We supply infusion and sampling sets to clinics and laboratories and need a single-use Luer lock stopcock with one inlet and one outlet.
It sits in the line between a syringe or tube and a needle hub, filter or extension line.

1. Volume is 2,000,000 a year. Units are sterilised assembled, with ethylene oxide, and keep for five years at 5 to 40 °C.
2. The inlet is a female Luer lock to ISO 594 and ISO 80369-7: mouth 4.270 to 4.315 mm, 6% taper at least 7.5 mm deep. Its thread is right-hand, two-start, lead 5 mm, 7.8 mm over the crests, root 6.73 mm at most.
3. The outlet is a male Luer lock to the same standards: tip 3.925 to 3.990 mm, 6% taper at least 7.5 mm long. Its lock thread is 8.0 mm at the root, 7.0 mm at the crests, lead 5 mm. The tip stands at least 2.1 mm past the lock and at most 3.2 mm past the first thread.
4. Locking the outlet must not twist the valve or the line.
5. No leak at 3.1 bar for 30 seconds, open or shut.
6. A quarter turn shuts it, with two fingers and no more than 100 N·mm. It stays where it is set, shows its state by sight and touch, and survives 200 N·mm on the handle.
7. The locked outlet bears a 35 N pull and a tightening torque of 150 N·mm.
8. The passage is at least 2.5 mm wide throughout.
9. It carries water and saline at 5 to 40 °C and is wiped outside with 70% ethanol. Bubbles inside the ports must be visible.
10. It hangs from a needle hub, so it weighs 3 g at most. It is no more than 42 mm long, 28 mm across the turned handle and 22 mm high.

## Design

## What the line asks of a 3 g valve

The pressure load is small: 0.31 MPa on a 2.8 mm port is 0.31 × 6.2 mm² = 1.9 N. The hard demands are a seal that survives five years of squeeze, and a lock that spins yet bears 35 N.

I measure from the point where the port axis crosses the valve axis.

## Shutting off without a spring or a gasket

| Choice | Taken | Rejected | Why it loses |
|---|---|---|---|
| Shut-off | tapered plug squeezed in a barrel | ball between two seats | ball, seats, stem, stem seal and a split body make seven pieces |
| Seal | the plug's own oversize | O-rings above and below the hole | they stop leaks outward, but not round the stem from port to port |
| Stem diameter | 7.5 mm | 6 or 10 mm | see below |
| Outlet lock | separate spinning collar | thread skirt moulded on the body | the whole valve must turn to lock it |
| Collar neck | closed ring | slit ring | the slits let it spread off a catch only 0.1 mm deep |

With a 2.6 mm cross-hole and a port of up to 2.8 mm, a 7.5 mm stem stops passing flow at asin(1.3/3.75) + asin(1.4/3.75) = 42°. At 90° a land of 48° × 3.75 mm = 3.1 mm separates hole and port.

A 6 mm stem leaves a 1.9 mm land. Its 1.2 mm walls would leave a 3.6 mm hollow, which the 4.3 mm tube round the cross-hole would fill from side to side. That solid lump would sink right behind the seal. A 10 mm stem gives a 5.1 mm land, but needs about 110 N·mm even when relaxed, at the same contact pressure and length.

## A soft stem in a stiff barrel

The bore is 7.5 mm at the port axis and the stem 0.06 mm larger. Both widen toward the handle by 0.6° a side. That slope, 0.010, is far below an oiled friction of about 0.08, so the squeeze does not push the plug out.

Unbroken bands of about 2 mm above and below the cross-hole stop outward leaks. I estimate a contact pressure of 3 MPa when new and 1.4 MPa after creep, with 0.6 MPa at the worst spot. All of this is still to be tested.

Torque after creep is 0.08 × 1.4 MPa × 144 mm² × 3.75 mm = 60 N·mm. New, at 3 MPa, it is about 130 N·mm. A looser fit would leave too little seal after storage, so valves must be held back until they have relaxed below 100 N·mm; storage tests must set the wait.

The stem is cored from both ends, leaving about 1.2 mm of wall behind the seal. Below it, a 6.8 mm foot carries a 7.4 mm bead. At nominal size the bead just clears the narrowest part of the sealing bore, 7.41 mm, then snaps through a 7.0 mm lip. The handle seats on the barrel's rim, and the bead has 0.25 mm of end play. Lifting by that much costs only 0.005 mm of squeeze.

## Wings that pass over the collar

The barrel is 13 mm high, so the wings turn 6.5 mm above the port axis. The collar's ribs reach 5.6 mm, which leaves 0.9 mm. The cross-hole runs along the wings, and raised arrows mark it.

At 200 N·mm, fingers on the outer grip ribs push with 200 / (2 × 9.9) = 10 N each. Where the wing becomes parallel, 41 N·mm gives about 6 MPa, against a yield near 25 MPa.

## A collar that spins, then grips

The collar's 5.0 mm neck bore snaps over a 5.2 mm ridge on the male port and runs on a 4.8 mm shank. Drawn back 0.35 mm, it meets the barrel and spins freely. Pulled forward by the thread, an 8° cone centres it on the ridge, three 0.025 mm pads add friction, and a square step meets the ridge's rear wall.

That step bears on π/4 × (5.2² − 5.0²) = 1.6 mm², so 35 N gives 22 MPa. Tightening to 150 N·mm pulls with about 150 / (3.75 × 0.45 + 2.55 × 0.2) = 68 N, or 43 MPa; 0.45 is the thread's slope and friction together, at a friction of 0.2.

A deeper catch would bear more, but the snap already stresses the neck to an estimated 51 MPa against a yield of 62. The narrowest bore therefore sits under the thick shoulder. Before tools are cut, ridge and neck must also grow in diameter, since at the same snap strain the bearing area grows with its square; the size that keeps both loads together safely below the yield, and the snap below it too, has to be worked out. The model still has the 5.2 mm ridge and the 5.0 mm neck bore.

## Three mouldings

At two million a year, injection moulding suits every piece.

| Piece | Material | Why | What moulding asks of the shape |
|---|---|---|---|
| Body | polysulfone (PSU) | clear, and creeps little under the stem's standing squeeze | parts through the port axis; barrel drafted both ways; one-piece sleeve for cone and ridge, so no seam crosses the seal |
| Plug | HDPE | soft enough to conform, slides well, resists ethanol | parts under the wings, clear of the seal; side slides form foot and cross-hole |
| Collar | polycarbonate (PC) | clear, tough enough for the snap | tapered ribs; neck bore opens both ways from its narrowest point; threaded core |

One pin forms the socket and both lumens, so they never widen toward the male tip. The socket is 11 mm deep, which keeps the female tube's wall between about 1.0 and 1.3 mm. The price is a pocket of liquid behind the mating tip.

The lumen narrows by 0.25° a side, from 2.8 mm at the socket to 2.6 mm at the tip, where it leaves a wall of 0.68 mm. A 2.0 mm tip would have a 0.98 mm wall and fill more reliably, but would miss the 2.5 mm passage by 0.5 mm. Moulding trials must show that the thin tip fills and that the nearly straight pin draws out.

The collar's threaded core is loose, leaves with the collar and is unscrewed beside the press.

Nothing is bought in but medical silicone oil.

## Assembly

1. Blow the body clean.
2. Oil the stem, align the wings with the ports and press the plug in until its foot snaps.
3. Push the collar, neck first, over the male tip until it snaps behind the ridge.
4. Check torque, leak-test samples and bag the valve open.
5. Hold the bagged valves until samples turn below 100 N·mm.

## Check against the brief

| Need | Verdict |
|---|---|
| 1. Volume, sterilising, shelf life | handling of the loose core not costed; sterilising and ageing to be tested |
| 2. Inlet | met: mouth 4.29 ± 0.02 mm, 11 mm deep; right-hand two-start thread, lead 5 mm, 7.8 over a 6.6 ± 0.1 mm root (limit 6.73) |
| 3. Outlet | met when locked: tip 3.96 ± 0.02 mm, cone 8.2 mm; tip 2.3 mm past the collar and 2.8 mm past the thread. Lock thread 8.0 at the root, 7.0 at the crests, lead 5 mm. Can be missed with the collar drawn back: the thread is 2.8 + 0.35 = 3.15 mm behind the tip, and ± 0.1 mm takes it past 3.2; the collar's travel or the thread's lead-in must shrink |
| 4. No twisting | met with the barrel held: the collar turns alone, but its seat drags on the valve with 68 × 2.55 × 0.2 = 35 N·mm as it tightens, which the holding fingers bear |
| 5. 3.1 bar | not shown: the squeeze must be reworked, as below, then tested, above all cold and after storage |
| 6. Quarter turn | met: 3.1 mm land |
| 6. 100 N·mm | missed when new, about 130; about 60 once relaxed |
| 6. Stays set, shows state | holding by friction to be tested; wings and arrows show the passage |
| 6. 200 N·mm | to be tested, mainly where the wings join the thin hub |
| 7. 35 N, 150 N·mm | missed if the two loads add: 22 and 43 MPa at the catch, and up to 65 together, which is past the yield; the larger catch is still to be worked out and tested |
| 8. 2.5 mm passage | met with the handle seated: 2.6 ± 0.1 mm at the male tip and through the plug, wider elsewhere. Lifted by its end play, the plug leaves 1.3 + 1.37 − 0.25 = 2.4 mm at the outlet port, so that play must shrink; moulding of the thin tip to be tested |
| 9. Fluids, visibility | water and saline attack neither PSU nor HDPE; both ports are clear; ethanol wiping to be tested |
| 10. Size | met: 36.6 long, 24.5 across, 18.5 mm high (limits 42, 28, 22) |
| 10. Mass | met: 0.81 × 1.24 + 0.67 × 0.95 + 0.48 × 1.20 cm³·g/cm³ ≈ 2.2 g (limit 3) |

The weak spots are these:

- **Squeeze.** The tools must hold it within 0.02 mm. Cooling from 20 to 5 °C takes another 0.01 mm, so little remains at the low limit after creep. Scaled to the 0.03 mm left, the worst spot's 0.6 MPa falls to 0.3, just under the 0.31 MPa in the line. Squeeze and stem wall must be reworked before tools are cut.
- **Collar catch.** It depends on the same tool accuracy.
- **No handle stop.** Turned on past shut, the valve starts to open again at 138° and is fully open at 180°. A stop between handle and barrel is not in the model; whether the buyer needs one is still to be asked.
- **Solvents.** Many solvents craze both clear plastics, so the ethanol wipe must be tested on a locked collar, under load.

design.py (build123d, millimetres) builds the pieces and their assembly, and ends with product, the parts list, where each made piece names the folder of its shop programs. Its other words: bodies: what moves as one, the first standing still; joins: how the copies of a body hold; joints: a tree, each at 0 in the pose drawn; holds_by: the pair that keeps a setting, or hand, or load; stops: copies that meet at the end of a range; order: each copy with the way it comes from, and how far; show: about six seconds of the product at work; stands: false if it is held, hung or bolted down; yearly: how many are made in a year; spec: the ratings, loads, sizes and flows of such a product.

FILE: design.py
from math import radians, tan

from build123d import *


# The tools are tuned to hold the cones, each snap's overlap and the stem's squeeze to +-0.02 on the diameter; all else is +-0.1.
DRAFT, BORE_DRAFT = 1, 0.6
SLOPE, BORE_SLOPE = tan(radians(DRAFT)), tan(radians(BORE_DRAFT))
RIM_EDGE = 0.25
PLAY, END_PLAY = 0.2, 0.25
LUMEN_D, LUMEN_DRAFT = 2.6, 0.25  # the width at the male tip and through the plug; the ports widen toward the socket

# Luer cones to ISO 594-1; two-start, right-hand lock threads to ISO 594-2
LUER_TAPER = 0.06
MOUTH_D, SOCKET_DEPTH, MOUTH_EDGE = 4.29, 11, 0.15
TIP_D, CONE_LENGTH, TIP_PROUD = 3.96, 8.2, 2.3
ENTRY = (MOUTH_D - TIP_D) / LUER_TAPER
PITCH, STARTS, FLANK = 2.5, 2, 25
LEAD = PITCH * STARTS
LUG_D, LUG_ROOT_D, LUG_CREST, LUG_AT, LUG_LENGTH = 7.8, 6.6, 0.6, 0.6, 2.2
THREAD_D, THREAD_CREST_D, THREAD_CREST, THREAD_AT, THREAD_LEAD_IN = 8, 7, 0.4, 1.4, 0.5

# Body: ports along X, barrel along Z, origin where the two axes cross
FEMALE_X, TIP_X = -16.3, 20.3
TUBE_D, TUBE_ROOT_D, TUBE_KNEE_X = 6.3, 5.5, -8.6
SHANK_D = 4.8
RIDGE_D, RIDGE_X, RIDGE_LAND = 5.2, 9.6, 0.6
BARREL_D = 10.1
BARREL_END_Z = 6.5  # above and below the ports
BORE_D, SEAL_END_Z, BARREL_MOUTH_D, LEAD_IN = 7.5, 3.4, 7.9, 0.5
LIP_D, LIP_TOP, LIP_BOTTOM = 7, -4.3, -5.4

# Plug, in the body's frame
HUB_D, SPAN, WING_WIDTH, WING_BLEND, WING_EDGE = 8.1, 24.5, 3.1, 4, 0.4
WING_Z, HANDLE_TOP = BARREL_END_Z, 11.7  # the handle seats on the barrel's rim
POCKET_X, POCKET_LENGTH, POCKET_WIDTH, POCKET_DEPTH = 7.6, 7.2, 1.1, 3.9
RECESS_D, RECESS_FLOOR_D = 5.7, 5.1
ARROW_TAIL, ARROW_NECK, ARROW_TIP, ARROW_SHAFT, ARROW_HEAD = 4.2, 8.2, 10.7, 1.2, 2.1
ARROW_HEIGHT, ARROW_DRAFT = 0.3, 10
GRIP_X, GRIP_R = (8.7, 9.9), 0.25
SQUEEZE = 0.06  # the oiled stem's oversize seals and holds the setting
WEB_Z, CROSS_TUBE_D, HOLLOW_D = 0.6, 4.3, 5.1  # the stem is cored from both ends, round the cross-hole's tube
FOOT_D, BEAD_D, BEAD_LAND, BEAD_Z = LIP_D - PLAY, 7.4, 0.3, LIP_BOTTOM - END_PLAY

# Collar: along Z from its rear face
COLLAR_LENGTH = 12.6
COLLAR_X = TIP_X - TIP_PROUD - COLLAR_LENGTH
COLLAR_TRAVEL = COLLAR_X - BARREL_D / 2
NECK_D, NECK_LENGTH, NECK_BLEND, SHOULDER_Z, FLOOR_Z = 7.2, 3.2, 0.8, 4, 4.7
SKIRT_D, RIM_LENGTH, FRONT_EDGE = 10.2, 0.8, 0.4
RIM_Z = COLLAR_LENGTH - RIM_LENGTH
RIBS, RIB_D, RIB_Z, RIB_ROUND, RIB_REAR_WIDTH, RIB_FRONT_WIDTH = 8, 11.2, 0.9, 1.7, 1, 1.7
NECK_BORE_D, NECK_MOUTH_D, NECK_LEAD_IN = SHANK_D + PLAY, 5.4, 0.5
STOP_Z = RIDGE_X - COLLAR_X  # the bore is narrowest here, where the shoulder backs it as it snaps over the ridge
FRICTION_ANGLE, PADS, PAD_WIDTH, PAD_HEIGHT = 8, 3, 0.8, 0.025  # the cone centres on the ridge, and its pads grip it


def luer_thread(root_d, crest_d, crest, first, length):
    """Both ridges of a lock thread, along Z from 0 to length; one crosses +X at the height first."""
    foot_d = root_d + (root_d - crest_d) / 2
    foot = crest + abs(crest_d - foot_d) * tan(radians(FLANK))
    with BuildPart() as half_turn:
        with BuildSketch(Plane.XZ):
            Polygon((foot_d / 2, -foot / 2), (crest_d / 2, -crest / 2), (crest_d / 2, crest / 2), (foot_d / 2, foot / 2), align=None)
        sweep(path=Edge.make_helix(LEAD, PITCH, root_d / 2), is_frenet=True)
    with BuildPart() as thread:
        with Locations(*[(0, 0, first + n * PITCH) for n in range(-1, int(length / PITCH) + 1)]), PolarLocations(0, STARTS):
            add(half_turn.part)
        split(bisect_by=Plane.XY, keep=Keep.TOP)
        split(bisect_by=Plane.XY.offset(length), keep=Keep.BOTTOM)
    return thread.part


def bore_r(z):
    return BORE_D / 2 + z * BORE_SLOPE


def barrel_bore():
    """From below: room for the plug's bead, lip, sealing bore, and a mouth that clears the stem."""
    mouth_r, relief_z = BARREL_MOUTH_D / 2, SEAL_END_Z + LEAD_IN
    with BuildPart() as bore:
        with BuildSketch(Plane.XZ):
            Polygon((0, -BARREL_END_Z), (mouth_r, -BARREL_END_Z), (mouth_r - (BARREL_END_Z + LIP_BOTTOM) * SLOPE, LIP_BOTTOM),
                    (LIP_D / 2, LIP_BOTTOM), (LIP_D / 2, LIP_TOP - LEAD_IN), (bore_r(LIP_TOP), LIP_TOP), (bore_r(SEAL_END_Z), SEAL_END_Z),
                    (mouth_r - (BARREL_END_Z - relief_z) * BORE_SLOPE, relief_z), (mouth_r, BARREL_END_Z), (0, BARREL_END_Z), align=None)
        revolve(axis=Axis.Z)
    return bore.part


def port_bores():
    """The female Luer socket and the lumens of both ports."""
    floor_x, floor_r = FEMALE_X + SOCKET_DEPTH, (MOUTH_D - SOCKET_DEPTH * LUER_TAPER) / 2
    with BuildPart() as bores:
        with BuildSketch():
            Polygon((FEMALE_X, 0), (TIP_X, 0), (TIP_X, LUMEN_D / 2),
                    (floor_x + LEAD_IN, LUMEN_D / 2 + (TIP_X - floor_x - LEAD_IN) * tan(radians(LUMEN_DRAFT))), (floor_x, floor_r),
                    (FEMALE_X + MOUTH_EDGE, (MOUTH_D - MOUTH_EDGE * LUER_TAPER) / 2), (FEMALE_X, MOUTH_D / 2 + MOUTH_EDGE), align=None)
        revolve(axis=Axis.X)
    return bores.part


def make_body():
    barrel_r, depth, lug_end = BARREL_D / 2, BARREL_END_Z, FEMALE_X + LUG_LENGTH
    with BuildPart() as body:
        # Barrel
        with BuildSketch(Plane.XZ) as barrel:
            Polygon((0, -depth), (barrel_r + depth * BORE_SLOPE, -depth), (barrel_r - depth * BORE_SLOPE, depth), (0, depth), align=None)
            fillet(barrel.vertices().sort_by(Axis.X)[2], RIM_EDGE)
        revolve(axis=Axis.Z)
        # Male cone, ramp, ridge and shank; female tube and the root of its thread
        with BuildSketch(Plane.XZ) as ports:
            Polygon((FEMALE_X, 0), (TIP_X, 0), (TIP_X, TIP_D / 2), (TIP_X - CONE_LENGTH, (TIP_D + CONE_LENGTH * LUER_TAPER) / 2),
                    (RIDGE_X + RIDGE_LAND, RIDGE_D / 2), (RIDGE_X, RIDGE_D / 2), (RIDGE_X, SHANK_D / 2), (0, SHANK_D / 2),
                    (-BORE_D / 2, TUBE_ROOT_D / 2), (TUBE_KNEE_X, TUBE_D / 2), (lug_end, TUBE_D / 2),
                    (lug_end, LUG_ROOT_D / 2), (FEMALE_X, LUG_ROOT_D / 2), align=None)
            fillet(ports.vertices().group_by(Axis.X)[-1].sort_by(Axis.Y)[-1], RIM_EDGE)
        revolve(axis=Axis.X)
        fillet(body.edges().filter_by(GeomType.BSPLINE), RIM_EDGE)
        # The draft runs both ways from the ports
        split(bisect_by=Plane.XY)
        mirror(about=Plane.XY)
        # Lock thread and bores
        with Locations(Plane.YZ.offset(FEMALE_X)):
            add(luer_thread(LUG_ROOT_D, LUG_D, LUG_CREST, LUG_AT, LUG_LENGTH))
        add(barrel_bore(), mode=Mode.SUBTRACT)
        add(port_bores(), mode=Mode.SUBTRACT)
    return body.part


def stem_hollows():
    """The hub's recess and the foot's hollow; they straddle the cross-hole's tube, so that the sealing wall is even."""
    with BuildPart() as hollows:
        with BuildSketch(Plane.XZ):
            Polygon((0, WEB_Z), (RECESS_FLOOR_D / 2, WEB_Z), (RECESS_D / 2, HANDLE_TOP), (0, HANDLE_TOP), align=None)
            Polygon((0, -BARREL_END_Z), (HOLLOW_D / 2, -BARREL_END_Z),
                    (HOLLOW_D / 2 - (BARREL_END_Z - WEB_Z) * BORE_SLOPE, -WEB_Z), (0, -WEB_Z), align=None)
        revolve(axis=Axis.Z)
        Cylinder(CROSS_TUBE_D / 2, HUB_D, rotation=(0, 90, 0), mode=Mode.SUBTRACT)
    return hollows.part


def make_plug():
    foot_r, height = FOOT_D / 2, HANDLE_TOP - WING_Z
    with BuildPart() as plug:
        # Hub and wings
        with BuildSketch(Plane.XY.offset(WING_Z)) as handle:
            Circle(HUB_D / 2)
            SlotOverall(SPAN, WING_WIDTH)
            fillet(handle.vertices().filter_by_position(Axis.X, -HUB_D / 2, HUB_D / 2), WING_BLEND)
        extrude(amount=height)
        draft(plug.faces() - plug.faces().filter_by(Plane.XY), Plane.XY.offset(WING_Z), DRAFT)
        fillet(plug.faces().sort_by(Axis.Z)[-1].edges(), WING_EDGE)
        # Grip ribs on both sides of each wing
        grip_height = height - WING_EDGE
        for x in GRIP_X:
            with Locations((0, 0, WING_Z + grip_height / 2)), GridLocations(2 * x, WING_WIDTH, 2, 2):
                Cone(GRIP_R, GRIP_R - grip_height * SLOPE, grip_height)
        # Raised flow arrows
        with BuildSketch(Plane.XY.offset(HANDLE_TOP)):
            with PolarLocations(0, 2):
                Polygon((ARROW_TAIL, -ARROW_SHAFT / 2), (ARROW_NECK, -ARROW_SHAFT / 2), (ARROW_NECK, -ARROW_HEAD / 2), (ARROW_TIP, 0),
                        (ARROW_NECK, ARROW_HEAD / 2), (ARROW_NECK, ARROW_SHAFT / 2), (ARROW_TAIL, ARROW_SHAFT / 2), align=None)
        extrude(amount=ARROW_HEIGHT, taper=ARROW_DRAFT)
        # Sealing stem, and the round foot whose bead snaps under the barrel's lip
        with BuildSketch(Plane.XZ) as stem:
            Polygon((0, -BARREL_END_Z), (foot_r, -BARREL_END_Z), (BEAD_D / 2, BEAD_Z - BEAD_LAND), (BEAD_D / 2, BEAD_Z), (foot_r, BEAD_Z),
                    (foot_r, -SEAL_END_Z), (bore_r(-SEAL_END_Z) + SQUEEZE / 2, -SEAL_END_Z),
                    (bore_r(WING_Z) + SQUEEZE / 2, WING_Z), (0, WING_Z), align=None)
            fillet(stem.vertices().sort_by(Axis.X)[-2], MOUTH_EDGE)
        revolve(axis=Axis.Z)
        add(stem_hollows(), mode=Mode.SUBTRACT)
        fillet(plug.edges(Select.LAST).sort_by(Axis.Z)[-1], RIM_EDGE)
        # The wings are cored from below
        with BuildSketch(Plane.XY.offset(WING_Z)):
            with PolarLocations(POCKET_X, 2):
                SlotOverall(POCKET_LENGTH, POCKET_WIDTH)
        extrude(amount=POCKET_DEPTH, taper=DRAFT, mode=Mode.SUBTRACT)
        # Cross-hole along the wings
        Cylinder(LUMEN_D / 2, HUB_D, rotation=(0, 90, 0), mode=Mode.SUBTRACT)
    return plug.part


def make_collar():
    neck_r, skirt_r, rib_r, cone_r = NECK_D / 2, SKIRT_D / 2, RIB_D / 2, RIDGE_D / 2
    rim_draft, thread_end = RIM_LENGTH * SLOPE, COLLAR_LENGTH - THREAD_LEAD_IN
    with BuildPart() as collar:
        # Grip ribs: round at the rear, wider toward the mouth
        with BuildSketch(Plane.XZ) as crest:
            Polygon((0, RIB_Z), (rib_r - (RIM_Z - RIB_Z) * SLOPE, RIB_Z), (rib_r, RIM_Z),
                    (rib_r - rim_draft, COLLAR_LENGTH), (0, COLLAR_LENGTH), align=None)
            fillet(crest.vertices().group_by(Axis.Y)[0].sort_by(Axis.X)[-1], RIB_ROUND)
            fillet(crest.vertices().group_by(Axis.Y)[-1].sort_by(Axis.X)[-1], FRONT_EDGE)
        revolve(axis=Axis.Z)
        with BuildSketch(*[Plane.XZ.rotated((0, 0, n * 360 / RIBS)) for n in range(RIBS)]):
            Polygon((0, 0), (RIB_REAR_WIDTH / 2, 0), (RIB_FRONT_WIDTH / 2, RIM_Z),
                    (RIB_FRONT_WIDTH / 2 - rim_draft, COLLAR_LENGTH), (0, COLLAR_LENGTH), align=None)
            mirror(about=Plane.YZ)
        extrude(amount=RIB_D, mode=Mode.INTERSECT)
        # Neck, shoulder and skirt
        with BuildSketch(Plane.XZ) as sleeve:
            Polygon((0, 0), (neck_r, 0), (neck_r + NECK_LENGTH * SLOPE, NECK_LENGTH), (skirt_r - (RIM_Z - SHOULDER_Z) * SLOPE, SHOULDER_Z),
                    (skirt_r, RIM_Z), (skirt_r - rim_draft, COLLAR_LENGTH), (0, COLLAR_LENGTH), align=None)
            fillet(sleeve.vertices().group_by(Axis.Y)[1], NECK_BLEND)
            fillet(sleeve.vertices().group_by(Axis.Y)[-1].sort_by(Axis.X)[-1], FRONT_EDGE)
        revolve(axis=Axis.Z)
        # Lead-in, neck bore, stop face, friction cone, and the room for the mating hub with its chamfered mouth
        with BuildSketch(Plane.XZ):
            Polygon((0, 0), (NECK_MOUTH_D / 2, 0), (NECK_BORE_D / 2 + (STOP_Z - NECK_LEAD_IN) * SLOPE, NECK_LEAD_IN),
                    (NECK_BORE_D / 2, STOP_Z), (cone_r, STOP_Z), (cone_r + (FLOOR_Z - STOP_Z) * tan(radians(FRICTION_ANGLE)), FLOOR_Z),
                    (THREAD_D / 2, FLOOR_Z), (THREAD_D / 2, thread_end), (THREAD_D / 2 + THREAD_LEAD_IN, COLLAR_LENGTH),
                    (0, COLLAR_LENGTH), align=None)
        revolve(axis=Axis.Z, mode=Mode.SUBTRACT)
        # Friction pads on the cone
        with BuildSketch(Plane.XY.offset(STOP_Z)):
            with PolarLocations(cone_r - PAD_HEIGHT, PADS):
                Rectangle(PAD_WIDTH, PAD_WIDTH, align=(Align.MIN, Align.CENTER))
        extrude(amount=FLOOR_Z - STOP_Z, taper=FRICTION_ANGLE)
        # Lock thread
        with Locations((0, 0, FLOOR_Z)):
            add(luer_thread(THREAD_D, THREAD_CREST_D, THREAD_CREST, THREAD_AT, thread_end - FLOOR_Z))
    return collar.part


AXIS_Z = RIB_D / 2
MOUTH, TIP = [FEMALE_X, 0, AXIS_Z], [TIP_X, 0, AXIS_Z]
WING_GRIP = [-GRIP_X[1], -(WING_Z + HANDLE_TOP) / 2, AXIS_Z + WING_WIDTH / 2]
COLLAR_GRIP = [COLLAR_X + (FLOOR_Z + COLLAR_LENGTH) / 2, 0, RIB_D]
RATED_BAR = 3.1
FREE_ENTRY = TIP_PROUD + THREAD_LEAD_IN + COLLAR_TRAVEL  # a hub goes on so far before its lugs meet the thread

if __name__ == "__main__":
    assembly = Compound(children=[
        Location((0, 0, AXIS_Z), (90, 0, 0)) * make_body(),  # Body-1
        Location((0, 0, AXIS_Z), (90, 0, 0)) * make_plug(),  # Plug-1
        Location((COLLAR_X, 0, AXIS_Z), (0, 90, 0)) * make_collar(),  # Collar-1
    ])

product = {
    "name": "One-way Luer lock stopcock",
    "yearly": 2000000,
    "pieces": {
        "Body": {"folder": "body", "material": "PSU", "finish": "#e4d6e0 clear"},
        "Plug": {"folder": "plug", "material": "HDPE", "finish": "#d3d8cf plastic"},
        "Collar": {"folder": "collar", "material": "PC", "finish": "clear"},
    },
    "bodies": {"body": ["Body-1"], "plug": ["Plug-1"], "collar": ["Collar-1"]},
    # Both snaps only keep their piece captive and leave it free to turn
    "joins": [["Plug-1", "Body-1", "snap"], ["Collar-1", "Body-1", "snap"]],
    "joints": [
        {"name": "handle", "type": "hinge", "on": "body", "moves": "plug", "at": [0, 0, AXIS_Z], "axis": [0, 1, 0],
         "holds_by": ["Plug-1", "Body-1"]},
        # The collar spins freely when drawn back, and rubs on its friction pads when forward
        {"name": "lock", "type": "turn-slide", "on": "body", "moves": "collar", "at": [COLLAR_X, 0, AXIS_Z], "axis": [1, 0, 0],
         "range": [-COLLAR_TRAVEL, 0]},
    ],
    "stops": [
        {"joint": "lock.slide", "at": 0, "between": ["Collar-1", "Body-1"]},
        {"joint": "lock.slide", "at": -COLLAR_TRAVEL, "between": ["Collar-1", "Body-1"]},
    ],
    "order": [
        {"put": ["Body-1"]},
        {"put": ["Plug-1"], "from": [0, -1, 0], "travel": 15},  # its stem is first wiped with silicone oil, which is not drawn
        {"put": ["Collar-1"], "from": [1, 0, 0], "travel": 17},
    ],
    "show": [
        {"move": {"lock.slide": -COLLAR_TRAVEL}, "seconds": 0.5},
        {"move": {"lock.turn": 180, "lock.slide": 0}, "seconds": 2},
        {"move": {"handle": 90}, "seconds": 2},
        {"move": {"handle": 0}, "seconds": 1.5},
    ],
    "stands": False,  # it hangs in a line or is held
    "spec": {
        "size": [TIP_X - FEMALE_X, None, RIB_D], "grams": 2.2,
        "mates": [["Body-1", "luer female lock"], ["Body-1", "luer male lock"]],  # the male lock's thread is on Collar-1
        # The oil film is wetted too; ethanol is only wiped over the outside
        "wetted": ["Body-1", "Plug-1"], "meets": ["water", "ethanol"], "range_c": [5, 40], "bar": RATED_BAR,
        "flows": [{"of": "water", "bar": RATED_BAR, "in": [FEMALE_X + 1, 0, AXIS_Z], "out": [TIP_X - 1, 0, AXIS_Z],
                   "open": {"handle": 0}, "shut": {"handle": 90}, "bore": LUMEN_D}],
        "loads": [{"in": "Body-1", "bar": RATED_BAR}, {"on": "Collar-1", "newtons": 35, "way": [1, 0, 0]},
                  {"joint": "handle", "newton_metres": 0.2}],
        "acts": [
            {"act": "luer slip: seat a syringe in the socket", "mate": "luer male", "grip": "Body-1", "at": MOUTH,
             "by": ["wedging of the mating cone"], "curve": [[0, 0], [ENTRY - 0.2, 0.5], [ENTRY, 27]],
             "source": "usual Luer assembly force, rise estimated"},
            {"act": "luer lock: screw a lock syringe onto the socket", "mate": "luer male lock", "grip": "Body-1", "at": MOUTH,
             "by": ["wedging of the mating cone"], "curve": [[0, 2], [165, 8], [180, 100]],
             "source": "usual Luer assembly torque, rise estimated"},
            {"act": "draw the collar back", "joint": "lock.slide", "from": 0, "to": -COLLAR_TRAVEL,
             "grip": "Collar-1", "at": COLLAR_GRIP, "hold": "Body-1", "by": [["Collar-1", "Body-1"]],
             "curve": [[0, 8], [-0.2, 0.05], [-COLLAR_TRAVEL, 0.05]], "source": "worked"},
            # Entering and taking off are straight moves in mm and N; the cones are still loose
            {"act": "enter the cone into a hub until its lugs meet the thread", "mate": "luer female lock", "grip": "Body-1", "at": TIP,
             "by": ["rubbing of the mating cone"], "curve": [[0, 0], [FREE_ENTRY, 0.5]], "source": "travel worked, force estimated"},
            # The half turn also brings the collar forward to its stop, and draws the hub onto the cone
            {"act": "luer lock", "joint": "lock.turn", "from": 0, "to": 180,
             "grip": "Collar-1", "at": COLLAR_GRIP, "hold": "Body-1", "by": [["Collar-1", "Body-1"], "wedging of the mating cone"],
             "curve": [[0, 2], [150, 8], [165, 25], [180, 100]], "source": "usual Luer assembly torque, rise estimated"},
            {"act": "turn the handle shut", "joint": "handle", "from": 0, "to": 90,
             "grip": "Plug-1", "at": WING_GRIP, "hold": "Body-1", "by": [["Plug-1", "Body-1"], "silicone oil"],
             "curve": [[0, 0], [2, 70], [8, 45], [90, 45]], "source": "worked: stem relaxed by half, oiled friction 0.08 then 0.05 assumed"},
            {"act": "turn the handle open", "joint": "handle", "from": 90, "to": 0,
             "grip": "Plug-1", "at": WING_GRIP, "hold": "Body-1", "by": [["Plug-1", "Body-1"], "silicone oil"],
             "curve": [[90, 0], [88, 70], [82, 45], [0, 45]], "source": "worked: stem relaxed by half, oiled friction 0.08 then 0.05 assumed"},
            # Once the thread's play is used up, the collar backs against the barrel and jacks the hub off the cone
            {"act": "luer lock undone", "joint": "lock.turn", "from": 180, "to": -90,
             "grip": "Collar-1", "at": COLLAR_GRIP, "hold": "Body-1", "by": [["Collar-1", "Body-1"], "wedging of the mating cone"],
             "curve": [[180, 60], [165, 20], [100, 20], [75, 2], [65, 45], [50, 2], [-90, 2]], "source": "angles worked, torques estimated"},
            {"act": "take the loosened hub off the cone", "mate": "luer female lock", "grip": "Body-1", "at": TIP,
             "by": ["rubbing of the mating cone"], "curve": [[0, 0.5], [FREE_ENTRY, 0]], "source": "travel worked, force estimated"},
        ],
    },
}
